Builders of machine tools and robot axes need a servo motor that drives one axis from an existing cabinet drive. They buy it through a drives supplier, in series and as spares. A replacement must bolt up to the same machine, take the same cables and run without adjustment. Downtime costs more than the motor, so life and consistency come before the lowest price; it is an upper-middle product. About 10,000 are needed a year.

The motor has a holding brake and a two-pole resolver, which the drive reads. A vertical axis must stay put when power fails. The motor works in 40 °C air with dust and splashed water, and has no fan. It must turn smoothly at low speed and allow lifting by hoist.

Given interfaces:
- Flange with the hole circle and spigot of FF165, IEC 60072-1: four 11 mm holes on a 165 mm circle, spigot 130 j6 x 3.5 mm.
- Plain shaft end 24 k6 x 50 mm with an M8 centre hole.
- M23 plugs: 6 contacts for power and brake, 12 for signals. The drive also reads a Pt1000 winding sensor.

| Need | Target or limit |
|---|---|
| Torque | 16 N m at standstill, 12.5 N m at 2000 rpm, 50 N m peak |
| Supply | 400 V class |
| Brake | holds 22 N m unpowered; opens at 24 V ±10% |
| Turning play with the brake on | none |
| Side load, middle of shaft end | 1.5 kN |
| Bearing life at that load, 2000 rpm | 20,000 h |
| Run-out, flange to shaft | 0.1 mm |
| Length with shaft end | 340 mm |
| Width | 175 mm |
| Axis to top of connectors | 135 mm |
| Mass | 21 kg |
| Protection | IP64 |
| Cable exits | turn 240° by hand |
| Earth bond, every outer metal part | under 0.1 Ω |

**Design reasoning**

**What the brief asks of the structure**

At 2000 rpm, 12.5 N m is 2.6 kW. The 1.5 kN side load acts 25 mm ahead of the flange. It sets the front bearing, and the 50 N m peak sets the magnetic size. Heat has to leave through the skin and the flange.

**Design decisions**

1. **Direct drive.** A 4:1 gearbox would cut the standstill torque to 4 N m, but it needs 8000 rpm at its input and its teeth have play. The rotor therefore sits on the output shaft.

2. **The stack is the outer wall.** A 5 mm aluminium tube round the stack would make it 165 mm wide, still within the limit. It would add about 0.7 kg and a joint that the heat must cross. Instead, 168 sheets of 155 mm square section are clamped between castings. Their corners are relieved, and flutes in the front casting give access to the M10 mounting screws.

3. **Magnetic size.** The core is 80 mm long with an 86 mm bore. At peak the shear in the gap is 50 / (2π x 0.043² x 0.08) = 54 kPa, and at standstill 17 kPa. Eight poles of neodymium magnets, 3 mm thick, supply the field. Each phase has 12 coils of 14 turns. I estimate 140 V per 1000 rpm, so 280 V at rated speed, which leaves the drive room to push current. At 2.14 N m/A warm, 7.5 A gives 16 N m. Three 0.75 mm wires in parallel carry it at 5.7 A/mm².

4. **Smooth turning.** With 36 slots and 8 poles, cogging repeats every 5°. Four magnet packets, each stepped 1.25° from the last, spread over one such period. One rotor sheet serves all packets, because it carries a pair of index holes for each.

5. **Bearings.** The bearing centres are 195 mm apart and the load is 37.5 mm ahead of the front one. That bearing carries 1500 x 232.5 / 195 = 1.79 kN, or 1.81 kN with its share of the rotor. A 6206, rated at about 19.5 kN, would last some 10,000 h. A 6207, at about 25.5 kN, gives (25.5 / 1.81)³ million turns, or about 23,000 h. The front bearing is fixed. An 80 K rise opens its aluminium seat by about 0.06 mm against a fit of 0.03 mm, so the brake's pilot also clamps the outer ring. The rear 6205 floats against a wave washer, and a squeezed O-ring keeps it from creeping round.

6. **Brake.** A spring-applied brake with a splined disc holds without power, but the spline has play. I choose a permanent-magnet brake whose armature hangs on a flat spring riveted to the hub. With an estimated pull of 1750 N, less 235 N from that spring, it holds 0.4 x 1515 x 0.040 = 24 N m. Friction a tenth lower would leave 21.8 N m. Magnets 80 K warmer also lose about a tenth of their flux, so the pull falls to 1750 x 0.9² = 1420 N. That leaves 0.36 x (1420 - 235) x 0.040 = 17 N m, and a vertical axis could sink on someone. To hold 22 N m then, at this radius, the brake needs 22 / (0.36 x 0.040) + 235 = 1760 N hot, or about 2180 N cold. Before release three things have to be worked out: the lining's lowest friction; poles, magnet and armature for that pull or for a larger friction radius; and a coil that still opens the brake from 21.6 to 26.4 V. This may cost length and coil power. The model still has the 24 N m brake, without this change. It sits next to the fixed bearing. At the rear, an 80 K rise would shift its 0.3 mm gap by about 0.08 mm.

7. **Clamping and alignment.** Eight M5 x 200 screws of class 8.8 run from the flange face into the rear shield, with 12 mm engaged. Lugs on the castings centre the parts. The play in the registers can put the stack at most 0.085 mm off the front bearing's axis, against a running gap of 0.5 mm.

8. **Earthing a stack of varnished sheets.** Slotted spring sleeves round two of the tie screws bite on the bare edge of every sheet and on the castings. They also clock the housing parts.

9. **Rotor.** The magnets are glued between ribs on the sheets and wound with glass tape. Drawn steel rings guard the tape's edges. The rings are the core's widest part at 85.1 mm, so they still pass the 86 mm bore. Each end plate has an open land for balancing by drilling.

10. **Cables.** The brake leads run through a corner passage in the stack. The phases and the earth lead rise to the power connector. The resolver and sensor leads have a cast duct of their own. Spare lead lies in bows behind the end turns and in the duct, except for the resolver's leads, which slide in the duct.

**Making it at 10,000 a year**

- Front shield, spacer ring, rear shield, resolver cover and rotor end plates: die cast in A380. This asks for draft and cored holes. Machining is kept to seats, joints, mating faces, threads and drilled holes.
- The front shield's flange corners are turned together with the spigot. They are the grip for turning the bearing seat true to it.
- Sheets: M400-50A, 0.5 mm, stamped. Pegs lock the stator sheets into a pack before winding.
- Shaft: C45, turned and ground.
- Slot insulation: PET film faced with aramid paper, die cut and formed hot.
- Tie screws: headed and thread rolled, since stock screws are not this long.
- Bandage rings: stainless 304, blanked and drawn. Clamp ring and disc: S355, stamped.
- Bought: bearings, magnets, brake, resolver, connectors, seals, sensor, small screws, wire and tape.

**Order of assembly**

1. Press the stator pack together, drive in the sleeves, insulate, wind and impregnate.
2. Build the rotor core, press it on the shaft, add magnets, bandage and rings, then balance. Add the brake hub and rear bearing, and pick the shim that sets the brake's gap.
3. Fit the front bearing and brake field in the front shield, then the rotor. Read the armature's stroke while it is still open to view.
4. Add the spacer ring and bring the stator on from the rear. The 100 mm armature cannot pass the 86 mm bore.
5. Thread the leads through the rear shield and tighten the tie screws.
6. Set the resolver to its electrical zero and clamp it.
7. Fit the connectors, crimp the contacts and click them in from behind. Close the lids and the resolver cover.
8. Test, run in, paint and label.

The resolver can be reached by taking off four screws. The brake and front bearing need the motor stripped, which is the price of putting the brake beside the fixed bearing.

**Check against the brief**

| Need | Verdict |
|---|---|
| Flange, shaft end, plugs, sensor | met as given |
| Same cables, no adjustment | open; the buyer has yet to give the pin assignment, plug coding and resolver offset of the motor it replaces |
| 16, 12.5 and 50 N m | to be tested; estimates are 16 N m at 7.5 A and 52 N m at 27 A |
| 400 V class | to be tested; 280 V generated at 2000 rpm, by estimate |
| Fanless at 40 °C | to be tested; the windings lose 3 x 7.5² x 0.68 = 115 W cold, and more when warm |
| Brake 22 N m | missed; about 24 N m cold, but 17 N m with hot magnets and friction a tenth lower, too little for a hanging load (decision 6) |
| Brake opens at 24 V ±10% | to be tested |
| No turning play | met; no gear or spline, only the spring's elasticity |
| 1.5 kN side load | met; at the shaft's step, 28 MPa bending and 18 MPa shear at peak torque make 42 MPa; even tripled for the sharp corner, that is 126 MPa, against about 250 MPa that C45 bears in rotating bending |
| 20,000 h | met by rating, about 23,000 h; grease life to be tested |
| Smooth at low speed | to be tested |
| Run-out 0.1 mm | missed at worst; play in the three registers can put the rear bearing 0.145 mm off, and the tilt gives 165 x 0.145 / 195 = 0.12 mm across the hole circle. The registers in the end sheets must be made tighter, then the run-out tested |
| Length 340 mm | met; 309 mm, and about 328 mm with the capped signal connector turned rearward |
| Width 175 mm | met, 155 mm |
| Height 135 mm | met, 121.5 mm over the dust caps |
| Mass 21 kg | met, 18.6 kg |
| IP64 | to be tested; it relies on bearing seals, seven O-rings, sealant and resin |
| Cable exits 240° | met, 270° each with about 70 N on the plug, 115 mm out, but over part of the range the other connector must be turned aside |
| Earth under 0.1 Ω | to be tested on every motor at 10 A |
| Hoist | met with an M8 hole for a lifting eye, which to DIN 580 carries about 95 kg even at a 45° pull, against 18.6 kg; it sits 37.5 mm off the axis, so the motor hangs askew |
| Cost | not costed |

design.py (build123d, millimetres) builds the pieces and their assembly, and ends with product, the parts list, where each made piece names the folder of its shop programs. Its other words: bodies: what moves as one, the first standing still; joins: how the copies of a body hold; joints: a tree, each at 0 in the pose drawn; after: joints that move first; holds_by: the pair that keeps a setting, or hand, or load; stops: copies that meet at the end of a range; cables: drawn only; order: each copy with the way it comes from, and how far; show: about six seconds of the product at work; stands: false if it is held, hung or bolted down; mounted: what a wall, door or bench holds; part_of: the larger machine; in_place: wound, tied or threaded where it sits; yearly: how many are made in a year; spec: the ratings, loads, sizes and flows of such a product; drives: what moves each axis. Part 1 of 3:

FILE: design.py
"""Permanent-magnet servo motor, 155 flange, 8 poles, 16 N m, with holding brake and resolver.

The shaft lies along x and the flange face is x = 0. Round pieces are built about their own z, which
becomes the motor's axis; their x then points to the far side and their y up.
"""
import functools
import math

from build123d import *


# Stations along the axis
RING_X = -77  # front shield to spacer ring
STACK_X = -104  # spacer ring to stator stack
REAR_X = -188  # stator stack to rear shield

# The section that stack and castings share
HALF = 77.5  # half the frame, and the height of the axis
NOTCH = 51  # axis to the walls of the corner reliefs
NOTCH_R = 12
EDGE_R = 2.5
TIE_A, TIE_B = 28.5, 70.5  # eight tie screws, two on each side
TIE_D, TIE_HOLE, TIE_LENGTH = 5, 5.5, 200
TIE_SHANK, TIE_ROLLED = 4.5, 20  # the shank is left at the thread's pitch diameter
TIE_SINK_D, TIE_SINK = 9, 12  # counterbores in the flange face
TIE_BOSS_R = 5
TIE_CLEAR, TIE_THREAD = 12, 13.5  # in the rear shield: plain hole, then thread
LEAD_WAY, LEAD_WAY_D = (38, 60), 7  # passage for the brake leads

# Slotted spring sleeves DIN 7346 round two of the tie screws: they clock stack and castings, guide the lugs into their registers,
# and bite on the bare edge of every sheet and on each casting, which earths them all
DOWEL_D, DOWEL_WALL = 7, 0.75  # as fitted; 7.3 to 7.5 when free
DOWEL_IN, DOWEL_HOLE, DOWEL_CHAMFER = 8, 8.5, 0.3  # how far a sleeve enters a casting, the depth of its hole, and the lead-in

# Die castings
WALL = 3.2
STOCK = 0.6  # left on faces that are machined
LEAD_IN = 0.5  # chamfer on bores, spigots and seats
CORE_R, ROOT_R = 2, 0.8  # corners of the cores, and roots of walls and ribs
RIB = 3
LUG_W, LUG_T = 12, 3.2  # four centring lugs on the diagonals
FRONT_REGISTER, FRONT_LUG = 136, 5  # front shield on spacer ring
STACK_REGISTER, STACK_LUG = 142, 1.8  # castings in the end laminations
FRONT_PAD_R, STACK_PAD_R = 64.8, 68.2  # pads under the lugs
REGISTER_PLAY = {FRONT_REGISTER: 0.05, STACK_REGISTER: 0.12}  # in a turned socket and in a stamped one

# Front shield: flange FF165 to IEC 60072-1; its face, spigot and dish are masked from the paint
FLANGE_T = 11
FLANGE_CORNERS, FLANGE_EDGE_R = 195, 2.5
FLAT = 28  # half width of the flat in the middle of each side
FLANGE_SLOPE = 5  # degrees by which the flange's sides fall away from the flats
MOUNT_PCD, MOUNT_D, MOUNT_MOUTH_D = 165, 11, 13
SPIGOT_D, SPIGOT_H = 130, 3.5
DISH_D, DISH_DEPTH = 120, 7
NOSE_D, NOSE_DEPTH = 78, 1.5  # bearing boss in the dish
LIP_D = 65  # the housing shoulder of a 6207
BODY_STEP = 0.3  # flange stands above the body
TOP_FALL, SIDE_FALL = 3, 1  # facets between the flats and the reliefs
FLUTE_R = 11.5  # room for the mounting screws and their key
PANEL_W, PANEL_DEPTH, PANEL_R = 55, 0.7, 3  # sunk panel on each side
FRONT_DRAFT = 0.6
FRONT_HUB_D, FRONT_FLOOR = 82, 4
MOUNT_BOSS_R, MOUNT_POCKET = 9.2, 6  # seats for M10 with washers ISO 7092; the flange is cored out round them from behind
BRAKE_BOSS_R = 6  # at the root
HUB_RELIEF = 0.2  # the brake's flange lands on its four bosses only
TIE_LEAD, TIE_CHANNEL = 18, 46  # the tie screws' holes are cored by a short pin from the front and by a rib of the core from behind, and drilled through
CHANNEL_D, CHANNEL_W = 6.7, 4  # that rib at the joint: its round edge, and its web

# Spacer ring
RING_L = RING_X - STACK_X
RING_FLUTE = 13  # flutes and panels end here
EYE_Y, EYE_BACK = -37.5, 16.5  # M8 for a lifting eye, DIN 580; its collar of 20 seats on the milled top, clear of the stack
RING_TOP_STOCK = 0.7
EYE_D, EYE_THREAD = 8, 15  # the eye's shank is 13 long
EYE_BOSS_D, EYE_BOSS_L, EYE_BOSS_TIP = 14, 19, 3

# Rear shield
REAR_L = 42
REAR_TAPER = ((0, 0), (21, 1.5), (REAR_L, 5))  # distance from the joint, and how far the sides have drawn in
REAR_EDGE_R = 2
DECK_HALF, DECK_H = 43.5, 77  # the deck that carries the connectors
TURRET_L = 56.5  # joint to the face for the cover
TURRET_D, TURRET_BORE = 90, 82
REAR_HUB_D, REAR_HUB_BACK = 61, 10
WEB_D, WEB_T = 43, 2.5  # wall between bearing and resolver
WAY_D = 21  # lead ways under the connectors
DUCT_W, DUCT_FLOOR, DUCT_FRONT = 24, 25, 29  # duct from the resolver to the signal connector
SENSOR_WAY, SENSOR_WAY_D, SENSOR_WAY_L = (-29, 45), 5, 10  # hole into that duct
EARTH_AT, EARTH_BACK, EARTH_THREAD = (12, 39), 30, 8

# Cover
COVER_H, COVER_WALL, COVER_FLANGE = 14.5, 2.5, 4
COVER_D, COVER_SPIGOT = 80, 2.5
COVER_PCD, COVER_EAR_R, COVER_THREAD = 96, 4.3, 9.5
CORD, CORD_ROOM, CORD_GROOVE = 1.5, 1.2, 2.1  # O-rings: cord, squeezed height, width of groove

# Stator: 36 slots, double layer, star; 14 turns a coil, of three 0.75 wires
SHEET = 0.5
CORE_SHEETS, END_SHEETS = 160, 4
CORE_L = CORE_SHEETS * SHEET
CORE_X = STACK_X - END_SHEETS * SHEET
SLOTS = 36
BORE_D = 86
SLOT_MOUTH, SLOT_SHOULDER, SLOT_END, TOOTH = 2.2, 44.5, 58.6, 3.8
SLOT_TURNS = [360 * k / SLOTS for k in range(SLOTS)]
SLOT_HALF_ANGLE = math.pi / SLOTS
SLOT_R = SLOT_END * math.sin(SLOT_HALF_ANGLE) - TOOTH / 2
INTERLOCK_AT, INTERLOCK_D, INTERLOCK_H, INTERLOCK_GRIP = (42, 69), 3, 0.25, 0.02  # eight half-sheared pegs a sheet, outside the yoke's flux
LINER_T, LINER_PLAY, LINER_OUT = 0.25, 0.02, 3
WEDGE_T, WEDGE_AT, WEDGE_LAP = 0.35, 45.95, 3  # a U that closes the slot: film, centre of its nose, and how far its legs lap the liner
SEPARATOR_AT, SEPARATOR_LAP = 56, 2  # a like U between the layers of the slots that hold two phases
MIXED_SLOTS = range(1, SLOTS, 3)
HEAD_GAP, HEAD_L, HEAD_IN, HEAD_OUT, HEAD_R = 5, 19, 45.1, 61.8, 6  # end turns, over their tape
PAPER_RADII = (50.5, 56.25)  # the phases go in one after the other, and their end turns lie in three rings with a paper between
LACING_W, LACING_T, LACING_ANGLES = 2.5, 0.4, (25, 45, 55)  # ties that hold the phase leads on the rear end turns
SENSOR_D, SENSOR_L, SENSOR_AT = 3, 12, (-43, 31)

# Rotor: 8 poles, four packets skewed against cogging
POLES, PACKETS, SKEW = 8, 4, 1.25
CORE_D, CORE_BORE = 78, 38
LIGHT_D, LIGHT_PCD = 15, 58  # under the middle of each pole, where the rim carries least flux
PACKET_L = CORE_L / PACKETS  # each packet is made up to this by the sheet, within 0.25
MAGNET_T, MAGNET_ARC, MAGNET_L = 3, 40, 19.7  # ground up to 0.1 shorter; a magnet clears the next packet's ribs and the end plates, and glue fills the gaps
POLE_RIB_W, POLE_RIB_H = 3.3, 1  # ribs on the sheets' rim set the magnets' pitch
INDEX_D, INDEX_WALL, INDEX_PCD = 4, 0.8, 47  # two spring pins ISO 8752 through the core; each packet sits on its own pair of holes, which sets the skew
INDEX_L = 75  # one pin is flush with each end of the core, so that every sheet is pinned and neither pin holds an end plate off
BANDAGE_T = 0.5
MAGNET_R = CORE_D / 2 + MAGNET_T
PLATE_T, PLATE_L, PLATE_RIM_R, PLATE_RIM_T = 3.5, 8.5, 41.6, 2.6
BALANCE_R, BALANCE_T = 27, 6.5  # the land that is drilled for balance: inner radius and thickness; a hole 8 x 5 takes off 22 g mm
GUARD_T, GUARD_L, GUARD_BORE, GUARD_BEND, GUARD_GRIP = 0.5, 4.5, 78, 1, 0.08

# Bearings 6207 and 6205: bore, outside, width, shoulder of the inner ring, recess of the outer ring
FRONT_BEARING, FRONT_BEARING_X = (35, 72, 17, 46.9, 62.7), -4
REAR_BEARING, REAR_BEARING_X = (25, 52, 15, 33.6, 45), -200
FRONT_SHOULDER_X = FRONT_BEARING_X - FRONT_BEARING[2]
FRONT_SEAT_R, REAR_SEAT_R = (FRONT_BEARING[1] - 0.03) / 2, (REAR_BEARING[1] + 0.02) / 2  # N6 holds one bearing, G6 lets the other float
BALLS, SEAL_T, SEAL_SINK = 9, 1, 0.5
SHAFT_CLIP = (33, 1.5, 1.6)  # DIN 471 35: groove, ring, width of groove
BEARING_NIP = 0.08  # the brake's pilot stands so much proud: its screws clamp the front bearing's outer ring on the lip with about 8 kN
# a greased O-ring, squeezed 12%, keeps the floating bearing from turning in its seat and slides at about 20 N
CREEP_RING_D, CREEP_GROOVE, CREEP_DEPTH, CREEP_X = 52, 2.15, 1.31, -205
WAVE_OD, WAVE_ID, WAVE_T, WAVE_H = 51.6, 43.5, 0.6, 2.4  # as fitted, at 100 N; 4.8 high when free
WAVE_X = REAR_BEARING_X - REAR_BEARING[2] - WAVE_H

# Rings to DIN 988: bore, outside, thickness
SUPPORT_RING = (35, 45, 2.5)  # gives the front bearing a full shoulder
WAVE_SHIM = (42, 52, 0.5)  # keeps the wave washer off the aluminium
GAP_SHIM = (35, 45, 0.5)  # behind the front bearing, picked to set the brake's gap
CLIP_SHIM = (35, 45, 0.3)  # under the shaft's circlip, picked to leave no end play
NIP_SHIM = (56, 72, 2)  # between the brake's pilot and the outer ring, picked to give the nip
SHIM_PLAY = 0.1

# Permanent-magnet brake
BRAKE_X, BRAKE_L = -28, 36
BRAKE_D, BRAKE_BORE = 100, 55
BRAKE_FLANGE_D, BRAKE_FLANGE_T, BRAKE_PCD, BRAKE_THREAD = 124, 6, 112, 11.5
BRAKE_PILOT = FRONT_SHOULDER_X - BRAKE_X - NIP_SHIM[2] + BEARING_NIP
BRAKE_MAGNET_T, BRAKE_YOKE_T, BRAKE_LINING_T = 3, 6, 4
BRAKE_INNER_R, BRAKE_OUTER_R = 34, 46.5  # the ring-shaped room between the poles
BRAKE_GAP = 0.3
ARMATURE_T, ARMATURE_BORE = 4, 52.2
SPRING_T, SPRING_R, SPRING_W = 0.8, 37, 12
SPRING_SET = 0.7  # the free spring is waved so far the other way, and holds the open armature back against what the coil leaves of the field
HUB_BORE, HUB_NECK, HUB_D, HUB_T, HUB_FRONT_X, HUB_BACK_X = 40, 52, 86, 4, -58, -80
RIVET_D, RIVET_HEAD, RIVET_HEAD_H = 4, 7, 1.5
POLE_X = BRAKE_X - BRAKE_L
SPRING_X = POLE_X - ARMATURE_T - BRAKE_GAP - SPRING_T  # the hub's face

# Resolver, size 21
RESOLVER_X, RESOLVER_L = -221, 26
RESOLVER_D, RESOLVER_CAP_D, RESOLVER_CAP_L = 52.4, 47, 5.5
RESOLVER_BORE, RESOLVER_ROTOR_D, RESOLVER_GAP = 17, 33, 0.3
CLAMP_X = RESOLVER_X - RESOLVER_L + RESOLVER_CAP_L
CLAMP_T, CLAMP_BORE, CLAMP_D, CLAMP_PCD, CLAMP_EAR_R, CLAMP_THREAD = 3, 48, 58, 62, 6.5, 7.5
CLAMP_LEDGE_R, CLAMP_RELIEF = 34, 0.5  # the ears' tips rest on a ledge; inside it the stator stands above the hub, so that the ring squeezes it
CLAMP_ANGLES = (75, 195, 315)
DISC_D, DISC_T = 23, 3
SOCKET_ANGLE, SOCKET_FROM, SOCKET_TO, SOCKET_H, SOCKET_WALL = 45, 17.4, 22.4, 4.4, 0.6  # six-pole socket on the stator's back, opening outward
PLUG_PITCH, PLUG_W, PLUG_TO, PLUG_KEY = 1.5, 9.5, 25.5, 1.5

# Shaft: plain end 24 k6 x 50 to IEC 60072-1, centre hole DIN 332 DS M8
END_D, END_L = 24, 50
END_THREAD = (8, 19)  # its depth
TAIL_THREAD = (5, 12)
NECK_D, COLLAR_D, REAR_SHOULDER_D, TAIL_SHOULDER_D = 39.6, 44, 31, 21
BEARING_GRIP, HUB_GRIP, CORE_GRIP, RESOLVER_PLAY = 0.01, 0.05, 0.05, 0.02  # on the diameter
SUPPORT_X = FRONT_SHOULDER_X - GAP_SHIM[2] - SUPPORT_RING[2]
CLIP_X = FRONT_BEARING_X + CLIP_SHIM[2]
CLIP_GROOVE_X = CLIP_X + SHAFT_CLIP[1] - SHAFT_CLIP[2]  # the circlip bears on the groove's front flank
COLLAR_X = CORE_X + PLATE_T
SEAT_END_X = CORE_X - CORE_L - PLATE_T - 2
TAIL_X = RESOLVER_X - RESOLVER_L + 0.5  # short of the resolver's face, so that the disc clamps it

# Angled M23 connectors: place on the deck, heading as set, middle of the swivel range, side of the foot's stop
POWER_AT, POWER_HEADING, POWER_MIDDLE, POWER_FOOT = (-210, 12), 6, 70, 0
SIGNAL_AT, SIGNAL_HEADING, SIGNAL_MIDDLE, SIGNAL_FOOT = (-230, -29), -13, -110, 180
SWIVEL = 270
FOOT_W, FOOT_T, FOOT_PITCH, FOOT_COLLAR_D, FOOT_H, FOOT_THREAD = 28, 3, 22.6, 23, 12, 6
FOOT_SEAL_D, SWIVEL_SEAL_D = 22, 15.5
NECK_OUTSIDE_D = 22
NECK_PILOT_D, NECK_PLAY, NECK_BORE = 18, 0.1, 13
STOP_H, STOP_PLAY = 3, 0.2  # a tooth in the foot and one on the neck's end stop the swivel
RETAINER_H, RETAINER_WIRE = 4.3, 1  # a wire ring snaps from the neck into the foot and makes the elbow captive
# a corrugated ring presses on neck and foot with about 4.8 kN in all: it holds the elbow to 8 N m, and earths it
FRICTION_H, FRICTION_W, FRICTION_T, FRICTION_DEPTH, FRICTION_WAVES, FRICTION_SQUEEZE = 5.5, 3, 0.3, 0.7, 18, 0.1
NECK_SEAL_H = 10.2
BARREL_H, BARREL_D, BARREL_BORE = 30.5, 25, 19
BARREL_BACK, BARREL_SEAM, BARREL_MOUTH = 13, 22, 43.5
SKIRT_H = 16
LID_X, LID_LOW, LID_SCREW_X = -10, 18, -7.7  # the lid at the back, and the sunk screw on top that holds it
LID_BORE, LID_SPIGOT, LID_SCREW, LID_SCREW_SINK = 17, 4.3, (2, 5), 0.7
LID_CORD, LID_CORD_ROOM, LID_CORD_GROOVE = 1, 0.8, 1.4
M23 = 23
KEY_W, KEY_H, POWER_KEY, SIGNAL_KEY = 2.4, 1, 90, 110  # a rib in the barrel clocks the insert and codes the plug
INSERT_FROM, INSERT_TO, INSERT_PLAY = 11, 30, 0.04  # the insert sits on a shoulder
LATCH_ANGLE, LATCH_W, LATCH_T, LATCH_L, BARB_H, BARB_L = 30, 3, 1, 12, 0.4, 2.5  # two latches keep it there
CONTACT_FROM, CONTACT_NECK, CONTACT_TO, EARTH_AHEAD = 13, 19, 40, 2  # the earth pin makes first and breaks last
CAP_D, CAP_RIM_D, CAP_RIM_L, CAP_END, CAP_RIBS = 25.5, 28, 6, 46, 30

# Leads, and the sleeving round them in the stack, in the duct's wall and in the swivels
PHASE_D, BRAKE_WIRE_D, SIGNAL_D = 2.4, 1.5, 0.9  # 1.5, 0.5 and 0.14 mm2 in PTFE
SLEEVE_T, SLEEVE_GRIP = 0.6, 0.2
BRAKE_SLEEVE = (-5, 126)  # from the rear of the stack to past the brake's armature
SENSOR_SLEEVE = (-5, 2)
NECK_SLEEVE = (-6, 18)

# Blank labels on the top face: middle, length along the axis, width
LABEL_T, LABEL_R = 0.1, 1.5
PLATE_AT, PLATE_SIZE = (-125.5, 7), (28, 40)
TAG_AT, TAG_SIZE = (-98.5, 24), (26, 48)

BELOW = (Align.CENTER, Align.CENTER, Align.MAX)
ABOVE = (Align.CENTER, Align.CENTER, Align.MIN)


def polar(radius, angle):
    return radius * math.cos(math.radians(angle)), radius * math.sin(math.radians(angle))


def quartered(x, y):
    return [(x, y), (-y, x), (-x, -y), (y, -x)]


def slope(angle):
    return math.tan(math.radians(angle))


TIES = quartered(TIE_A, TIE_B) + quartered(TIE_B, TIE_A)
DOWELS = [(TIE_A, TIE_B), (-TIE_A, -TIE_B)]
INTERLOCKS = quartered(*INTERLOCK_AT) + quartered(*INTERLOCK_AT[::-1])
MOUNTS = quartered(*polar(MOUNT_PCD / 2, 45))
BRAKE_SCREWS = quartered(BRAKE_PCD / 2, 0)
COVER_SCREWS = quartered(COVER_PCD / 2, 0)
CLAMP_SCREWS = [polar(CLAMP_PCD / 2, a) for a in CLAMP_ANGLES]
FOOT_SCREWS = quartered(FOOT_PITCH / 2, FOOT_PITCH / 2)
POWER_PINS = [polar(5.5, 60 * k) for k in range(6)]
SIGNAL_PINS = [polar(6, 10 + 40 * k) for k in range(9)] + [polar(2.2, 90 + 120 * k) for k in range(3)]
DECK_SEATS = [(y, x - REAR_X) for x, y in (POWER_AT, SIGNAL_AT)]  # x and z in the rear shield
TAP_DRILL = {3: 2.5, 4: 3.3, 5: 4.2, 8: 6.8}
PITCH = {3: 0.5, 4: 0.7, 5: 0.8, 8: 1.25}


def drilled_depth(d, thread):
    """Depth of a tap drill's hole at full diameter: two pitches past the thread."""
    return thread + 2 * PITCH[d]


def lathed(points):
    """The solid of revolution about z of a closed profile of (radius, z)."""
    with BuildPart() as turned:
        with BuildSketch(Plane.XZ):
            Polygon(*points, align=None)
        revolve(axis=Axis.Z)
    return turned.part


def extrude_drafted(sketch=None, amount=0.0, angle=0.0, mode=Mode.ADD):
    """Extrudes a sketch that lies square to z, with its sides drawn in by the angle."""
    prisms = extrude(sketch, amount=amount, dir=(0, 0, 1), mode=Mode.PRIVATE).solids()
    ends = prisms[0].faces().sort_by(Axis.Z)
    neutral = Plane((0, 0, ends[0 if amount > 0 else -1].center().Z), z_dir=(0, 0, amount))
    add([p.draft([f for f in p.faces() if abs(f.normal_at().Z) < 0.1], neutral, angle) for p in prisms], mode=mode)


def tapped_hole(d, thread):
    """A blind tapped hole from z = 0 down: thread at its major diameter, tap drill and its point."""
    core, depth = TAP_DRILL[d] / 2, drilled_depth(d, thread)
    return lathed([(0, 0), (d / 2, 0), (d / 2, -thread), (core, -thread), (core, -depth), (0, -depth - core * slope(31))])


def cored_lead(d, thread):
    """The die's pin that leads the tap drill, from z = 0 down."""
    mouth, depth = TAP_DRILL[d] / 2 - 0.15, min(thread, 3 * TAP_DRILL[d])
    return lathed([(0, 0), (mouth, 0), (mouth - depth * slope(2), -depth), (0, -depth)])


def dowel_hole(depth=DOWEL_HOLE):
    """The drilled seat of a spring sleeve, from z = 0 down."""
    return lathed([(0, 0), (DOWEL_D / 2 + DOWEL_CHAMFER, 0), (DOWEL_D / 2, -DOWEL_CHAMFER), (DOWEL_D / 2, -depth), (0, -depth)])


def corners(sketch):
    """The vertices at which an outline has a kink."""
    ends, found = [(e.position_at(t), e.tangent_at(t)) for e in sketch.edges() for t in (0, 1)], []
    for vertex in sketch.vertices():
        point = Vector(vertex)
        ways = [way for end, way in ends if (end - point).length < 1e-4]
        if ways[0].cross(ways[1]).length > 0.02:
            found.append(vertex)
    return found


def edges_at(part, z, inner=0, outer=FLANGE_CORNERS):
    """The edges that lie in the plane z, between two radii."""
    level = part.edges().filter_by(Plane.XY).filter_by_position(Axis.Z, z - 0.01, z + 0.01)
    return [e for e in level if inner < math.hypot((e @ 0.5).X, (e @ 0.5).Y) < outer]


def frame_section(half=HALF, notch=NOTCH, edge=EDGE_R, z=0, top_stock=0):
    """The square with relieved corners; the reliefs' roots stay about the same centre."""
    with BuildSketch(Plane.XY.offset(z)) as section:
        with Locations((0, top_stock / 2)):
            Rectangle(2 * half, 2 * half + top_stock)
        with GridLocations(2 * HALF + 2 * NOTCH_R, 2 * HALF + 2 * NOTCH_R, 2, 2):
            size = 2 * (HALF + NOTCH_R - notch)
            RectangleRounded(size, size, NOTCH_R + NOTCH - notch, mode=Mode.SUBTRACT)
        if edge:
            fillet(corners(section.sketch_local), edge)
    return section.sketch


def inside_section():
    return frame_section(HALF - WALL - BODY_STEP, NOTCH - WALL - BODY_STEP, 0)


def faceted_section(half, notch, flute_at, flute_r):
    """The front shield's body, outside or inside: flats, facets and fluted reliefs."""
    quarter = [(half, FLAT), (half - SIDE_FALL, notch), (flute_at, notch), (notch, flute_at), (notch, half - TOP_FALL), (FLAT, half)]
    right = [(x, -y) for x, y in quarter[::-1]] + quarter
    with BuildSketch() as section:
        Polygon(*right, *[(-x, -y) for x, y in right], align=None)
        with GridLocations(2 * flute_at, 2 * flute_at, 2, 2):
            Circle(flute_r, mode=Mode.SUBTRACT)
    return section.sketch


def fluted_inside():
    return faceted_section(HALF - WALL - 1, NOTCH - 1, MOUNTS[0][0] + 0.8, FLUTE_R + WALL + 2)


def core_section(room, z, radius, lug_r=None, pads=()):
    """The room inside a casting, less the tie screws' bosses, the pads under the centring lugs, and pads (x from, x to, lowest y) under the top wall."""
    with BuildSketch(Plane.XY.offset(z)) as section:
        add(room)
        with Locations(*TIES):
            Circle(TIE_BOSS_R, mode=Mode.SUBTRACT)
        if lug_r:
            with PolarLocations(lug_r + LUG_W / 2, 4, 45):
                Rectangle(LUG_W, LUG_W, mode=Mode.SUBTRACT)
        for left, right, low in pads:
            with Locations((left, low)):
                Rectangle(right - left, HALF - low, align=(Align.MIN, Align.MIN), mode=Mode.SUBTRACT)
        fillet(corners(section.sketch_local), radius)
    return section.sketch


def lugs(register, z, height):
    """Four cast centring lugs on the plane z, with stock outside; height is signed."""
    with BuildPart() as made:
        with BuildSketch(Plane.XY.offset(z)):
            with PolarLocations(register / 2 + STOCK - LUG_T / 2, 4, 45):
                RectangleRounded(LUG_T, LUG_W - 4, 1)
        extrude_drafted(amount=height, angle=4)
    return made.part


def flutes(z, length, draft):
    """The corner flutes as the die forms them: from the plane z over a signed length, opening out by the draft."""
    with BuildPart() as steel:
        with BuildSketch(Plane.XY.offset(z)):
            with Locations(*MOUNTS):
                Circle(FLUTE_R + BODY_STEP)
        extrude_drafted(amount=length, angle=-draft)
    return steel.part


def side_panels(z, length, floor, draft):
    """The sunk side panels as the die forms them: from the plane z over a signed length, opening out by the draft."""
    with BuildPart() as steel:
        with BuildSketch(Plane.XY.offset(z)):
            with GridLocations(2 * floor + 10, 0, 2, 1):
                Rectangle(10, PANEL_W)
        extrude_drafted(amount=length, angle=-draft)
        fillet(steel.edges().filter_by(Axis.X).filter_by_position(Axis.Z, z - 0.01, z + 0.01), PANEL_R)
    return steel.part


# ---------------------------------------------------------------- front shield

def tie_sink_core():
    """The stepped pin for a tie screw's head, with a short lead for the drill."""
    floor, lead = STOCK - TIE_SINK, TIE_HOLE / 2 - 0.3
    return lathed([(0, STOCK), (TIE_SINK_D / 2 - 0.2, STOCK), (TIE_SINK_D / 2 - STOCK, floor), (lead, floor), (lead - TIE_LEAD * slope(2), floor - TIE_LEAD),
                   (0, floor - TIE_LEAD)])


@functools.cache
def front_shield_casting():
    depth = -RING_X + STOCK - FLANGE_T
    with BuildPart() as shield:
        with BuildSketch(Plane.XY.offset(-FLANGE_T)) as flange:
            tip = (HALF + FLAT * slope(FLANGE_SLOPE)) / (1 + slope(FLANGE_SLOPE))
            Polygon(*[p for trio in zip(quartered(HALF, -FLAT), quartered(HALF, FLAT), quartered(tip, tip)) for p in trio], align=None)
            Circle(FLANGE_CORNERS / 2 + STOCK, mode=Mode.INTERSECT)
            fillet([v for v in corners(flange.sketch_local) if math.hypot(v.X, v.Y) > FLANGE_CORNERS / 2 - 1], FLANGE_EDGE_R)
        extrude_drafted(amount=FLANGE_T + STOCK, angle=1.5)
        with BuildSketch(Plane.XY.offset(-FLANGE_T)) as body:
            add(faceted_section(HALF - BODY_STEP, NOTCH - BODY_STEP, MOUNTS[0][0], FLUTE_R + BODY_STEP))
            fillet([v for v in corners(body.sketch_local) if min(abs(v.X), abs(v.Y)) > FLAT + 1], 1.5)
        extrude_drafted(amount=-depth, angle=FRONT_DRAFT)
        add(side_panels(-FLANGE_T - 1, -depth, HALF - BODY_STEP - PANEL_DEPTH, FRONT_DRAFT), mode=Mode.SUBTRACT)

        # the room for the brake
        room = core_section(fluted_inside(), RING_X - STOCK, CORE_R + 0.5)
        extrude_drafted(room, amount=-RING_X + STOCK - FRONT_FLOOR, angle=1.2, mode=Mode.SUBTRACT)
        with BuildSketch(Plane.XZ) as back:
            Polygon((0, 0), (DISH_D / 2 + 2.8, 0), (DISH_D / 2 + 2, -FLANGE_T), (0, -FLANGE_T), align=None)
            fillet(back.vertices().group_by(Axis.Y)[0].sort_by(Axis.X)[-1], 5)
        revolve(axis=Axis.Z)

        # hub, ribs and the bosses for the brake
        with BuildSketch(Plane.XY.offset(-FRONT_FLOOR)):
            for length, angle in ((HALF - WALL + 0.5, 0), (DISH_D / 2 - 4, 45)):
                with PolarLocations(0, 4, angle):
                    Rectangle(length, RIB + 1.4, align=(Align.MIN, Align.CENTER))
        extrude_drafted(amount=BRAKE_X + FRONT_FLOOR + 3, angle=2.2)
        with BuildSketch(Plane.XY.offset(-FRONT_FLOOR)):
            Circle(FRONT_HUB_D / 2 + 0.6)
            with Locations(*BRAKE_SCREWS):
                Circle(BRAKE_BOSS_R)
        extrude_drafted(amount=BRAKE_X + FRONT_FLOOR - STOCK, angle=2.2)

        # spigot, dish and bearing boss
        add(lathed([(DISH_D / 2 - 1, 0), (SPIGOT_D / 2 + STOCK + 0.3, 0), (SPIGOT_D / 2 + STOCK, SPIGOT_H + STOCK), (DISH_D / 2 - 1, SPIGOT_H + STOCK)]))
        with BuildSketch(Plane.XZ) as dish:
            Polygon((0, -NOSE_DEPTH + STOCK), (NOSE_D / 2, -NOSE_DEPTH + STOCK), (NOSE_D / 2 + 6, -DISH_DEPTH), (DISH_D / 2 - 1.2, -DISH_DEPTH),
                    (DISH_D / 2, SPIGOT_H + STOCK), (0, SPIGOT_H + STOCK), align=None)
            fillet(dish.vertices().group_by(Axis.Y)[0], 2.5)
        revolve(axis=Axis.Z, mode=Mode.SUBTRACT)

        # cored holes and pockets
        with Locations(*[Location((x, y, BRAKE_X - STOCK), (180, 0, 0)) for x, y in BRAKE_SCREWS]):
            add(cored_lead(5, drilled_depth(5, BRAKE_THREAD)), mode=Mode.SUBTRACT)
        add(lathed([(0, 0), (LIP_D / 2 - 0.4, 0), (LIP_D / 2 - STOCK, FRONT_BEARING_X - STOCK), (FRONT_SEAT_R - 1, FRONT_BEARING_X - STOCK),
                    (FRONT_SEAT_R - 0.2, BRAKE_X - STOCK), (0, BRAKE_X - STOCK)]), mode=Mode.SUBTRACT)
        with Locations(*[(x, y, -FLANGE_T) for x, y in MOUNTS]):
            add(lathed([(0, 0), (MOUNT_D / 2, 0), (MOUNT_D / 2 + 0.3, FLANGE_T - 0.7), (MOUNT_MOUTH_D / 2 + STOCK, FLANGE_T + STOCK), (0, FLANGE_T + STOCK)]), mode=Mode.SUBTRACT)
            add(lathed([(MOUNT_BOSS_R, 0), (FLUTE_R, 0), (FLUTE_R - 0.4, MOUNT_POCKET), (MOUNT_BOSS_R + 0.4, MOUNT_POCKET)]), mode=Mode.SUBTRACT)
        with Locations(*TIES):
            add(tie_sink_core(), mode=Mode.SUBTRACT)
        with BuildSketch(Plane.XY.offset(RING_X - STOCK)):
            with Locations(*[Location((x, y), math.degrees(math.atan2(y, x))) for x, y in TIES]):
                Circle(CHANNEL_D / 2)
                Rectangle(2 * TIE_BOSS_R, CHANNEL_W, align=(Align.MAX, Align.CENTER))
        extrude_drafted(amount=TIE_CHANNEL, angle=1, mode=Mode.SUBTRACT)
        for z in (-FRONT_FLOOR, MOUNT_POCKET - FLANGE_T):
            fillet(edges_at(shield.part, z), ROOT_R)
    return shield.part


# Turned contours as (radius, z), in the order in which the tool runs
FRONT_FACE = [(SPIGOT_D / 2 - LEAD_IN, SPIGOT_H), (SPIGOT_D / 2, SPIGOT_H - LEAD_IN), (SPIGOT_D / 2, 0), (FLANGE_CORNERS / 2 + 1, 0)]
FRONT_CORNERS = [(FLANGE_CORNERS / 2, 0), (FLANGE_CORNERS / 2, -FLANGE_T - 1)]  # turned with the spigot, as a true grip
FRONT_LIP = [(LIP_D / 2 + LEAD_IN, -NOSE_DEPTH), (LIP_D / 2, -NOSE_DEPTH - LEAD_IN), (LIP_D / 2, FRONT_BEARING_X - 1)]
FRONT_SOCKET = [(FRONT_REGISTER / 2 + LEAD_IN, RING_X), (FRONT_REGISTER / 2, RING_X + LEAD_IN), (FRONT_REGISTER / 2, RING_X + FRONT_LUG + 1),
                (FRONT_REGISTER / 2 - 3, RING_X + FRONT_LUG + 1)]
HUB_FACE_X = BRAKE_X + HUB_RELIEF
FRONT_SEAT = [(FRONT_SEAT_R + LEAD_IN, HUB_FACE_X), (FRONT_SEAT_R, HUB_FACE_X + LEAD_IN), (FRONT_SEAT_R, FRONT_BEARING_X), (LIP_D / 2 - 1, FRONT_BEARING_X)]
BRAKE_SEAT_R, HUB_RELIEF_R = BRAKE_FLANGE_D / 2 + 0.5, FRONT_HUB_D / 2 + 3


def make_front_shield():
    with BuildPart() as shield:
        add(front_shield_casting())
        add(lathed([(0, SPIGOT_H), *FRONT_FACE[:-1], *FRONT_CORNERS, (FLANGE_CORNERS, -FLANGE_T - 1), (FLANGE_CORNERS, SPIGOT_H + 2), (0, SPIGOT_H + 2)]), mode=Mode.SUBTRACT)
        add(lathed([(0, 0), (NOSE_D / 2 + 2, 0), (NOSE_D / 2 + 2, -NOSE_DEPTH), *FRONT_LIP, (0, FRONT_LIP[-1][1])]), mode=Mode.SUBTRACT)
        add(lathed([(0, RING_X - 2), (FLANGE_CORNERS / 2, RING_X - 2), (FLANGE_CORNERS / 2, RING_X), *FRONT_SOCKET, (0, FRONT_SOCKET[-1][1])]), mode=Mode.SUBTRACT)
        add(lathed([(0, BRAKE_X - 2), (BRAKE_SEAT_R, BRAKE_X - 2), (BRAKE_SEAT_R, BRAKE_X), (HUB_RELIEF_R, BRAKE_X), (HUB_RELIEF_R, HUB_FACE_X), *FRONT_SEAT,
                    (0, FRONT_BEARING_X)]), mode=Mode.SUBTRACT)
        with Locations(*TIES):
            CounterBoreHole(TIE_HOLE / 2, TIE_SINK_D / 2, TIE_SINK)
        with Locations(*[Location((x, y, RING_X), (180, 0, 0)) for x, y in DOWELS]):
            add(dowel_hole(), mode=Mode.SUBTRACT)
        with Locations(*[Location((x, y, BRAKE_X), (180, 0, 0)) for x, y in BRAKE_SCREWS]):
            add(tapped_hole(5, BRAKE_THREAD), mode=Mode.SUBTRACT)
    return shield.part


# ---------------------------------------------------------------- spacer ring

EYE_PLANE = Plane((EYE_Y, HALF, -EYE_BACK), x_dir=(1, 0, 0), z_dir=(0, 1, 0))
RING_DRAFT = 0.9
RING_BACK = -RING_L - STOCK  # the die's parting


def eye_core():
    """The slide's pin that leads the drill of the lifting eye's hole."""
    with BuildPart() as pin:
        with Locations(EYE_PLANE.offset(RING_TOP_STOCK)):
            add(cored_lead(EYE_D, drilled_depth(EYE_D, EYE_THREAD)))
    return pin.part


@functools.cache
def spacer_ring_casting():
    with BuildPart() as ring:
        extrude_drafted(frame_section(z=RING_BACK, top_stock=RING_TOP_STOCK), amount=STOCK - RING_BACK, angle=RING_DRAFT)
        add(flutes(-RING_FLUTE, RING_FLUTE + 1, RING_DRAFT), mode=Mode.SUBTRACT)
        add(side_panels(-RING_FLUTE, RING_FLUTE + 1, HALF - PANEL_DEPTH - BODY_STEP, RING_DRAFT), mode=Mode.SUBTRACT)

        # the room for the front end turns narrows at the flutes; two cores meet at the eye's boss
        extrude_drafted(core_section(inside_section(), RING_BACK, CORE_R, STACK_PAD_R), amount=-EYE_BACK - RING_BACK, angle=1.8, mode=Mode.SUBTRACT)
        extrude_drafted(core_section(fluted_inside(), STOCK, CORE_R - 0.5, FRONT_PAD_R), amount=-EYE_BACK - STOCK, angle=1.8, mode=Mode.SUBTRACT)
        with Locations(EYE_PLANE):
            add(lathed([(0, -2), (EYE_BOSS_D / 2, -2), (EYE_BOSS_D / 2 - 0.5, -EYE_BOSS_L), (1.5, -EYE_BOSS_L - EYE_BOSS_TIP), (0, -EYE_BOSS_L - EYE_BOSS_TIP)]))
        add(lugs(FRONT_REGISTER, STOCK, FRONT_LUG))
        add(lugs(STACK_REGISTER, RING_BACK, -STACK_LUG))
        with Locations(*[(x, y, RING_BACK) for x, y in TIES]):
            Cone(TIE_HOLE / 2 + 0.5, TIE_HOLE / 2, STOCK - RING_BACK, align=ABOVE, mode=Mode.SUBTRACT)
        with Locations(*[(x, y, RING_BACK) for x, y in DOWELS]):
            Cone(DOWEL_D / 2 + 0.7, DOWEL_D / 2 - 0.5, 3 * STOCK, align=ABOVE, mode=Mode.SUBTRACT)  # leads the sleeve in
        add(eye_core(), mode=Mode.SUBTRACT)
    return ring.part


def spigot_contour(register, height):
    """Lugs and joint face as (radius, height above the face)."""
    r = (register - REGISTER_PLAY[register]) / 2
    return [(r - LEAD_IN, height), (r, height - LEAD_IN), (r, 0), (FLANGE_CORNERS / 2, 0)]


def faced_off(register, height):
    """What the lathe takes off a joint face at z = 0 that has lugs toward +z."""
    contour = spigot_contour(register, height)
    return lathed([(0, height), *contour, (contour[-1][0], height + 2), (0, height + 2)])


def make_spacer_ring():
    with BuildPart() as ring:
        add(spacer_ring_casting())
        add(faced_off(FRONT_REGISTER, FRONT_LUG), mode=Mode.SUBTRACT)
        with Locations(Location((0, 0, -RING_L), (180, 0, 0))):
            add(faced_off(STACK_REGISTER, STACK_LUG), mode=Mode.SUBTRACT)
        with Locations(*DOWELS):
            add(dowel_hole(RING_L), mode=Mode.SUBTRACT)
        with Locations(EYE_PLANE):
            Box(4 * HALF, 4 * RING_L, 2, align=ABOVE, mode=Mode.SUBTRACT)
            add(tapped_hole(EYE_D, EYE_THREAD), mode=Mode.SUBTRACT)
            Cone(EYE_D / 2 - 1, EYE_D / 2 + 1, 2, align=BELOW, mode=Mode.SUBTRACT)
    return ring.part


# ---------------------------------------------------------------- rear shield

REAR_FLOOR = -REAR_L + WALL + BODY_STEP
REAR_WAVE_Z = WAVE_X - WAVE_SHIM[2] - REAR_X
REAR_CLAMP_Z = CLAMP_X - REAR_X
REAR_RELIEF_Z = REAR_CLAMP_Z + CLAMP_RELIEF
REAR_RESOLVER_Z = RESOLVER_X - RESOLVER_CAP_L - REAR_X
RESOLVER_SEAT_R = RESOLVER_D / 2 + 0.02
PAD_LOW = DECK_H - FOOT_THREAD - 3.5  # pads under the connectors' screws


def on_deck(x, z, height=DECK_H):
    return Plane((x, height, z), x_dir=(1, 0, 0), z_dir=(0, 1, 0))


def lead_way_cores():
    """The two pins of the slide that core the lead ways."""
    with BuildPart() as pins:
        for (x, z), floor in zip(DECK_SEATS, (DECK_H - 13, DUCT_FLOOR)):
            length = DECK_H + 2 - floor
            with Locations(on_deck(x, z, DECK_H + 2)):
                Cone(WAY_D / 2 - length * slope(1.3), WAY_D / 2, length, align=BELOW)
    return pins.part


def tie_core():
    """The stepped pin for a tie screw: a plain hole, then the lead for the tap drill."""
    with BuildPart() as pin:
        with Locations((0, 0, -TIE_CLEAR)):
            Cone(TIE_HOLE / 2, TIE_HOLE / 2 + 0.5, TIE_CLEAR + STOCK, align=ABOVE)
            add(cored_lead(TIE_D, TIE_THREAD))
    return pin.part


@functools.cache
def rear_core():
    """The room for the rear end turns, drawn out to the front; it follows the sides where they draw in."""
    left, right = (DECK_SEATS[0][0] + side * FOOT_PITCH / 2 for side in (-1, 1))
    pads = [(left - 3, left + 3, PAD_LOW), (right - 3, TIE_A + TIE_BOSS_R + 0.2, TIE_B - TIE_BOSS_R - 0.2)]
    front, back = HALF - WALL + 0.7, HALF - REAR_TAPER[-1][1] - WALL + 0.2
    with BuildPart() as room:
        extrude_drafted(core_section(inside_section(), STOCK, CORE_R, STACK_PAD_R, pads), amount=REAR_FLOOR - STOCK, angle=1.3)
        with BuildPart(mode=Mode.INTERSECT):
            with BuildSketch(Plane.XY.offset(STOCK)):
                Rectangle(2 * front, 2 * front)
            with BuildSketch(Plane.XY.offset(REAR_FLOOR)):
                Rectangle(2 * back, 2 * back)
            loft()
            Box(2 * TIE_A, HALF, 2 * REAR_L, align=(Align.CENTER, Align.MIN, Align.CENTER))
    return room.part


@functools.cache
def rear_shield_casting():
    floor, signal_x = REAR_FLOOR, DECK_SEATS[1][0]
    deck_side, deck_top = DECK_HALF + 1, DECK_H + 1.3
    with BuildPart() as shield:
        loft([frame_section(HALF - drawn, NOTCH - drawn / 5, EDGE_R + drawn / 5, STOCK - back * (REAR_L + STOCK) / REAR_L) for back, drawn in REAR_TAPER])
        fillet(shield.faces().sort_by(Axis.Z)[0].edges(), REAR_EDGE_R)

        # deck, the signal connector's pedestal and the resolver's turret
        with BuildSketch(Plane.XY.offset(STOCK)):
            with Locations((0, deck_top)):
                Rectangle(2 * deck_side, 24, align=(Align.CENTER, Align.MAX))
        extrude_drafted(amount=-REAR_L - STOCK, angle=1)
        with BuildSketch(Plane.XY.offset(STOCK)):
            with Locations((-deck_side, deck_top)):
                Rectangle(2 * (deck_side + signal_x), deck_top - DUCT_FLOOR + 3, align=(Align.MIN, Align.MAX))
        extrude_drafted(amount=-TURRET_L - 2 * STOCK, angle=1)
        with BuildSketch(Plane.XY.offset(floor)) as turret:
            Circle(TURRET_D / 2 + 0.4)
            with PolarLocations(COVER_PCD / 2 - 5, 4):
                SlotCenterToCenter(10, 2 * COVER_EAR_R + 0.8)
            fillet(corners(turret.sketch_local), 2)
        extrude_drafted(amount=-TURRET_L - STOCK - floor, angle=1.5)

        # the room for the end turns
        add(rear_core(), mode=Mode.SUBTRACT)
        add(lugs(STACK_REGISTER, STOCK, STACK_LUG))

        # bearing hub, ribs, earth boss and duct
        with BuildSketch(Plane.XY.offset(floor)):
            Circle(REAR_HUB_D / 2 + 1)
        extrude_drafted(amount=-REAR_HUB_BACK + STOCK - floor, angle=2)
        with BuildSketch(Plane.XY.offset(floor)):
            for angle in (0, 45, 180, 225, 270, 315):
                with PolarLocations(REAR_HUB_D / 2 - 2, 1, angle):
                    Rectangle(43.5, RIB + 0.6, align=(Align.MIN, Align.CENTER))
        extrude_drafted(amount=8, angle=3.5)
        with BuildSketch(Plane.XY.offset(floor)):
            with Locations(EARTH_AT):
                Circle(5)
        extrude_drafted(amount=-EARTH_BACK + STOCK - floor, angle=3)
        with BuildSketch(Plane.XY.offset(floor)):
            with Locations((signal_x, DUCT_FLOOR - 4)):
                RectangleRounded(DUCT_W, DECK_H - DUCT_FLOOR - 3, 3, align=(Align.CENTER, Align.MIN))
        extrude_drafted(amount=-DUCT_FRONT - floor, angle=3)
        with BuildSketch(Plane.XY.offset(floor)):
            with Locations((signal_x, PAD_LOW - 0.6)):
                RectangleRounded(FOOT_W + 1, 8, 1.5, align=(Align.CENTER, Align.MIN))
        extrude_drafted(amount=DECK_SEATS[1][1] + FOOT_PITCH / 2 + 3 - floor, angle=3)

        # the room round the resolver
        with BuildSketch(Plane.XY.offset(-TURRET_L - STOCK)):
            Circle(TURRET_BORE / 2 - 0.3)
        extrude_drafted(amount=TURRET_L + STOCK + REAR_CLAMP_Z - STOCK, angle=2.5, mode=Mode.SUBTRACT)
        with BuildSketch(Plane.XY.offset(REAR_CLAMP_Z - STOCK)) as pockets:
            Circle(TURRET_BORE / 2 - 0.8)
            Circle(REAR_HUB_D / 2, mode=Mode.SUBTRACT)
            with PolarLocations(CLAMP_PCD / 2 + 4, 3, CLAMP_ANGLES[0]):
                Rectangle(16, 6, mode=Mode.SUBTRACT)
            fillet(pockets.vertices().filter_by(lambda v: abs(v.Y) > 1e-3), 2)
        extrude_drafted(amount=-REAR_L - REAR_CLAMP_Z + STOCK, angle=3, mode=Mode.SUBTRACT)

        # cored bores
        add(lathed([(0, 0), (REAR_SEAT_R + 0.1, 0), (REAR_SEAT_R - 0.95, REAR_WAVE_Z + STOCK), (WEB_D / 2 + 0.2, REAR_WAVE_Z + STOCK), (WEB_D / 2, REAR_WAVE_Z - WEB_T),
                    (RESOLVER_CAP_D / 2 + 0.7, REAR_WAVE_Z - WEB_T), (RESOLVER_CAP_D / 2 + 1, REAR_RESOLVER_Z - STOCK), (RESOLVER_SEAT_R - 0.9, REAR_RESOLVER_Z - STOCK),
                    (RESOLVER_SEAT_R - 0.2, -TURRET_L), (0, -TURRET_L)]), mode=Mode.SUBTRACT)
        add(lead_way_cores(), mode=Mode.SUBTRACT)
        with Locations(*TIES):
            add(tie_core(), mode=Mode.SUBTRACT)
        with Locations(*[Location((x, y, -TURRET_L - STOCK), (180, 0, 0)) for x, y in COVER_SCREWS], Location((*EARTH_AT, -EARTH_BACK + STOCK))):
            add(cored_lead(4, COVER_THREAD), mode=Mode.SUBTRACT)
        with Locations((TIE_A + 1, TIE_B + 0.5, -REAR_L)):
            Cone(3, 2.4, REAR_L - TIE_CLEAR - TIE_THREAD - 5, align=ABOVE, mode=Mode.SUBTRACT)  # cores out the deck's heavy corner
        fillet(edges_at(shield.part, floor), ROOT_R)
        fillet(edges_at(shield.part, -REAR_L, TURRET_BORE / 2 + 1, COVER_PCD / 2 + 8), ROOT_R)
    return shield.part


REAR_SEAT = [(REAR_SEAT_R + LEAD_IN, -REAR_HUB_BACK), (REAR_SEAT_R, -REAR_HUB_BACK - LEAD_IN), (REAR_SEAT_R, REAR_WAVE_Z), (WEB_D / 2 - 1, REAR_WAVE_Z)]
COVER_SEAT = [(TURRET_BORE / 2 + CORD_GROOVE, -TURRET_L), (TURRET_BORE / 2 + CORD_GROOVE, -TURRET_L + CORD_ROOM), (TURRET_BORE / 2 + 0.3, -TURRET_L + CORD_ROOM),
              (TURRET_BORE / 2, -TURRET_L + CORD_ROOM + 0.3), (TURRET_BORE / 2, REAR_CLAMP_Z)]
CLAMP_LEDGE = [(CLAMP_LEDGE_R, REAR_CLAMP_Z), (CLAMP_LEDGE_R, REAR_RELIEF_Z)]
RESOLVER_SEAT = [(RESOLVER_SEAT_R + LEAD_IN, REAR_RELIEF_Z), (RESOLVER_SEAT_R, REAR_RELIEF_Z + LEAD_IN), (RESOLVER_SEAT_R, REAR_RESOLVER_Z),
                 (RESOLVER_CAP_D / 2, REAR_RESOLVER_Z)]
EARTH_SPOT_D = 12


def make_rear_shield():
    with BuildPart() as shield:
        add(rear_shield_casting())
        add(faced_off(STACK_REGISTER, STACK_LUG), mode=Mode.SUBTRACT)
        add(lathed([(0, 0), (REAR_HUB_D / 2 + 2, 0), (REAR_HUB_D / 2 + 2, -REAR_HUB_BACK), *REAR_SEAT, (0, REAR_WAVE_Z)]), mode=Mode.SUBTRACT)
        add(lathed([(0, -TURRET_L - 2), (FLANGE_CORNERS / 2, -TURRET_L - 2), (FLANGE_CORNERS / 2, -TURRET_L), *COVER_SEAT, *CLAMP_LEDGE, *RESOLVER_SEAT,
                    (0, REAR_RESOLVER_Z)]), mode=Mode.SUBTRACT)
        with Locations((0, 0, CREEP_X - REAR_X)):
            Cylinder(REAR_SEAT_R + CREEP_DEPTH, CREEP_GROOVE, mode=Mode.SUBTRACT)
        with Locations((0, DECK_H, 0)):
            Box(2 * HALF, 5, 3 * TURRET_L, align=(Align.CENTER, Align.MIN, Align.CENTER), mode=Mode.SUBTRACT)
        with Locations(*[(x, y, -TIE_CLEAR) for x, y in TIES]):
            add(tapped_hole(TIE_D, TIE_THREAD), mode=Mode.SUBTRACT)
        with Locations(*DOWELS):
            add(dowel_hole(), mode=Mode.SUBTRACT)
        with Locations((*EARTH_AT, -EARTH_BACK)):
            Cylinder(EARTH_SPOT_D / 2, 2, align=ABOVE, mode=Mode.SUBTRACT)
            add(tapped_hole(4, EARTH_THREAD), mode=Mode.SUBTRACT)
        with Locations((*SENSOR_WAY, -DUCT_FRONT)):
            Hole(SENSOR_WAY_D / 2, SENSOR_WAY_L)
        with Locations(*[Location((x, y, -TURRET_L), (180, 0, 0)) for x, y in COVER_SCREWS]):
            add(tapped_hole(4, COVER_THREAD), mode=Mode.SUBTRACT)
        with Locations(*[Location((x, y, REAR_RELIEF_Z), (180, 0, 0)) for x, y in CLAMP_SCREWS]):
            add(tapped_hole(3, CLAMP_THREAD), mode=Mode.SUBTRACT)
        with Locations(*[on_deck(x + u, z + v) for x, z in DECK_SEATS for u, v in FOOT_SCREWS]):
            add(tapped_hole(3, FOOT_THREAD), mode=Mode.SUBTRACT)
    return shield.part


# ---------------------------------------------------------------- resolver cover; its face is z = 0 and its dome is toward +z

COVER_SPIGOT_R = TURRET_BORE / 2 - 0.05
COVER_HOLE = 4.5
COVER_CONTOUR = [(COVER_SPIGOT_R - LEAD_IN, -COVER_SPIGOT), (COVER_SPIGOT_R, -COVER_SPIGOT + LEAD_IN), (COVER_SPIGOT_R, 0), (COVER_PCD / 2 + COVER_EAR_R + 1, 0)]

@functools.cache
def cover_casting():
    with BuildPart() as cover:
        with BuildSketch(Plane.XY.offset(-STOCK)) as flange:
            Circle(TURRET_D / 2)
            with PolarLocations(COVER_PCD / 2 - 5, 4):
                SlotCenterToCenter(10, 2 * COVER_EAR_R)
            fillet(corners(flange.sketch_local), 2)
        extrude_drafted(amount=COVER_FLANGE + STOCK, angle=2.5)
        with BuildSketch(Plane.XZ) as dome:
            Polygon((0, -COVER_SPIGOT - STOCK), (COVER_SPIGOT_R + 0.4, -COVER_SPIGOT - STOCK), (COVER_SPIGOT_R + STOCK, -STOCK), (COVER_SPIGOT_R + STOCK, COVER_FLANGE),
                    (COVER_D / 2 - 1, COVER_H), (0, COVER_H), align=None)
            fillet(dome.vertices().group_by(Axis.Y)[-1].sort_by(Axis.X)[-1], 4)
        revolve(axis=Axis.Z)
        with BuildSketch(Plane.XZ) as room:
            Polygon((0, -COVER_SPIGOT - STOCK), (COVER_SPIGOT_R - COVER_WALL + 0.3, -COVER_SPIGOT - STOCK), (COVER_SPIGOT_R - COVER_WALL, COVER_FLANGE),
                    (COVER_D / 2 - COVER_WALL - 0.5, COVER_H - COVER_WALL), (0, COVER_H - COVER_WALL), align=None)
            fillet(room.vertices().group_by(Axis.Y)[-1].sort_by(Axis.X)[-1], 2)
        revolve(axis=Axis.Z, mode=Mode.SUBTRACT)
        fillet(edges_at(cover.part, COVER_FLANGE, COVER_SPIGOT_R, COVER_SPIGOT_R + 1), ROOT_R)
    return cover.part


def make_cover():
    with BuildPart() as cover:
        add(cover_casting())
        add(lathed([(0, -COVER_SPIGOT - 2), (0, -COVER_SPIGOT), *COVER_CONTOUR, (COVER_CONTOUR[-1][0], -COVER_SPIGOT - 2)]), mode=Mode.SUBTRACT)
        with Locations(*COVER_SCREWS):
            Hole(COVER_HOLE / 2)
    return cover.part


# ---------------------------------------------------------------- stator

def slot_flank(x, inset=0.0):
    """Half the width of a slot at x along its middle line; the teeth have parallel sides."""
    return (x * math.sin(SLOT_HALF_ANGLE) - TOOTH / 2 - inset) / math.cos(SLOT_HALF_ANGLE)


def slot_section(start, inset=0.0):
    """A round-bottomed slot along x, from start outward."""
    r = SLOT_R - inset
    x, y = SLOT_END - r * math.sin(SLOT_HALF_ANGLE), r * math.cos(SLOT_HALF_ANGLE)
    with BuildSketch() as slot:
        with BuildLine():
            Polyline((x, y), (start, slot_flank(start, inset)), (start, -slot_flank(start, inset)), (x, -y))
            ThreePointArc((x, -y), (SLOT_END + r, 0), (x, y))
        make_face()
    return slot.sketch


def cap_radius(at):
    """The outside of a U that fits between the liner's legs with the centre of its nose at x = at."""
    return at * math.sin(SLOT_HALF_ANGLE) - TOOTH / 2 - LINER_T - 2 * LINER_PLAY


def cap_section(at, lap, inset=0.0):
    """What such a U encloses, its nose toward the bore."""
    r, along = cap_radius(at) - inset, Vector(polar(lap, math.degrees(SLOT_HALF_ANGLE)))
    x, y = at - r * math.sin(SLOT_HALF_ANGLE), r * math.cos(SLOT_HALF_ANGLE)
    with BuildSketch() as cap:
        with BuildLine():
            Polyline((x, y), (x + along.X, y + along.Y), (x + along.X, -y - along.Y), (x, -y))
            ThreePointArc((x, -y), (at - r, 0), (x, y))
        make_face()
    return cap.sketch


def stack_section(bore):
    with BuildSketch() as sheet:
        add(frame_section())
        Circle(bore / 2, mode=Mode.SUBTRACT)
        with Locations(*TIES):
            Circle(TIE_HOLE / 2, mode=Mode.SUBTRACT)
        with Locations(*DOWELS):
            Circle(DOWEL_D / 2, mode=Mode.SUBTRACT)
        with Locations(*quartered(*LEAD_WAY)):
            Circle(LEAD_WAY_D / 2, mode=Mode.SUBTRACT)
    return sheet.sketch


def interlocked(section):
    """A sheet with its pegs above and their pits below."""
    with BuildPart() as sheet:
        extrude(section, amount=SHEET)
        with Locations(*[(x, y, SHEET) for x, y in INTERLOCKS]):
            Cylinder((INTERLOCK_D + INTERLOCK_GRIP) / 2, INTERLOCK_H, align=ABOVE)
        with Locations(*INTERLOCKS):
            Cylinder(INTERLOCK_D / 2, INTERLOCK_H, align=ABOVE, mode=Mode.SUBTRACT)
    return sheet.part


def make_stator_lamination():
    slot = slot_section(SLOT_SHOULDER)
    with BuildSketch() as flat:
        add(stack_section(BORE_D))
        with PolarLocations(0, SLOTS):
            add(slot, mode=Mode.SUBTRACT)
        with PolarLocations(BORE_D / 2, SLOTS):
            Rectangle(4, SLOT_MOUTH, mode=Mode.SUBTRACT)
    return interlocked(flat.sketch)


def make_end_lamination():
    """Four of these at each end of the stack are the register for the castings."""
    return interlocked(stack_section(STACK_REGISTER))


def make_spring_pin(d, wall, length):
    """Slotted, and drawn as it sits in its hole, from z = 0 down; it is 0.3 to 0.6 wider when free, and presses on the hole all along."""
    with BuildPart() as pin:
        Cylinder(d / 2, length, align=BELOW)
        chamfer(pin.edges().filter_by(GeomType.CIRCLE), wall, wall / 2)
        Hole(d / 2 - wall)
        with Locations((0, -d / 2, 0)):
            Box(0.12 * d, d, length, align=BELOW, mode=Mode.SUBTRACT)
    return pin.part


LINER_FROM = SLOT_SHOULDER + 0.05


def liner_profile():
    with BuildSketch() as profile:
        add(slot_section(LINER_FROM, LINER_PLAY))
        add(slot_section(LINER_FROM - 1, LINER_PLAY + LINER_T), mode=Mode.SUBTRACT)
    return profile.sketch


def cap_profile(at, lap, film):
    with BuildSketch() as profile:
        add(cap_section(at, lap))
        add(cap_section(at, lap + 1, film), mode=Mode.SUBTRACT)
    return profile.sketch


def slot_film(profile, out):
    """Built in the place of the first slot, and standing out at both ends of the core; z = 0 is the core's rear face."""
    with BuildPart() as film:
        with BuildSketch(Plane.XY.offset(-out)):
            add(profile)
        extrude(amount=CORE_L + 2 * out)
    return film.part


WEDGE = (WEDGE_AT, WEDGE_LAP, WEDGE_T)
SEPARATOR = (SEPARATOR_AT, SEPARATOR_LAP, LINER_T)


def make_slot_liner():
    return slot_film(liner_profile(), LINER_OUT)


def make_slot_wedge():
    return slot_film(cap_profile(*WEDGE), LINER_OUT)


def make_layer_separator():
    return slot_film(cap_profile(*SEPARATOR), HEAD_GAP)


def make_phase_paper(radius):
    """A strip rolled to a ring; the lap of its ends is not drawn."""
    return tube(2 * radius, 2 * (radius + LINER_T), 0, HEAD_L)


def coil_side(at, lap, film, end=None):
    """The wire behind a wedge or a separator, as far as end or the slot's floor."""
    with BuildSketch() as side:
        add(cap_section(at, lap + 0.5, film + LINER_PLAY))
        add(slot_section(at + lap, LINER_PLAY + LINER_T))
        if end:
            Rectangle(2 * end, 2 * end, mode=Mode.INTERSECT)
    return side.sketch


def make_winding():
    """The coil sides in their slots and the taped end turns; z = 0 is the rear face of the core."""
    whole, lower = coil_side(*WEDGE), coil_side(*SEPARATOR)
    upper = coil_side(*WEDGE, SEPARATOR_AT - cap_radius(SEPARATOR_AT) - LINER_PLAY)
    levels = (-HEAD_GAP - HEAD_L / 2, CORE_L + HEAD_GAP + HEAD_L / 2)
    with BuildPart() as winding:
        with BuildSketch(Plane.XZ) as heads:
            with Locations(*[((HEAD_IN + HEAD_OUT) / 2, z) for z in levels]):
                Rectangle(HEAD_OUT - HEAD_IN, HEAD_L)
            rows = heads.vertices().group_by(Axis.Y)
            fillet(rows[0] + rows[-1], HEAD_R)
            with Locations(*[(r + LINER_T / 2, z) for r in PAPER_RADII for z in levels]):
                Rectangle(LINER_T + 2 * LINER_PLAY, HEAD_L + 1, mode=Mode.SUBTRACT)
        revolve(axis=Axis.Z)
        with BuildSketch(Plane.XY.offset(-HEAD_GAP)):
            with Locations(*[Rot(0, 0, a) for k, a in enumerate(SLOT_TURNS) if k not in MIXED_SLOTS]):
                add(whole)
            with Locations(*[Rot(0, 0, SLOT_TURNS[k]) for k in MIXED_SLOTS]):
                add(upper)
                add(lower)
        extrude(amount=CORE_L + 2 * HEAD_GAP)
        with Locations((*SENSOR_AT, -HEAD_GAP - HEAD_L)):
            Cylinder(SENSOR_D / 2 + 0.02, SENSOR_L, align=ABOVE, mode=Mode.SUBTRACT)
    return winding.part


def make_lacing():
    """A turn of tape round the rear end turns and the leads on them; z = 0 is the back of the end turns."""
    arc = math.degrees(LACING_W / HEAD_OUT)
    with BuildPart() as tie:
        with BuildSketch(Plane.XZ.rotated((0, 0, -arc / 2))):
            for grown, mode in ((LACING_T, Mode.ADD), (0, Mode.SUBTRACT)):
                with BuildSketch(mode=mode) as loop:
                    with Locations((HEAD_IN - grown, HEAD_L + grown)):
                        Rectangle(HEAD_OUT - HEAD_IN + 2 * grown, HEAD_L + PHASE_D + 2 * grown, align=(Align.MIN, Align.MAX))
                    fillet(loop.vertices().group_by(Axis.Y)[0], HEAD_R + grown)
        revolve(axis=Axis.Z, revolution_arc=arc)
    return tie.part


def make_temperature_sensor():
    with BuildPart() as sensor:
        Cylinder(SENSOR_D / 2, SENSOR_L, align=ABOVE)
    return sensor.part
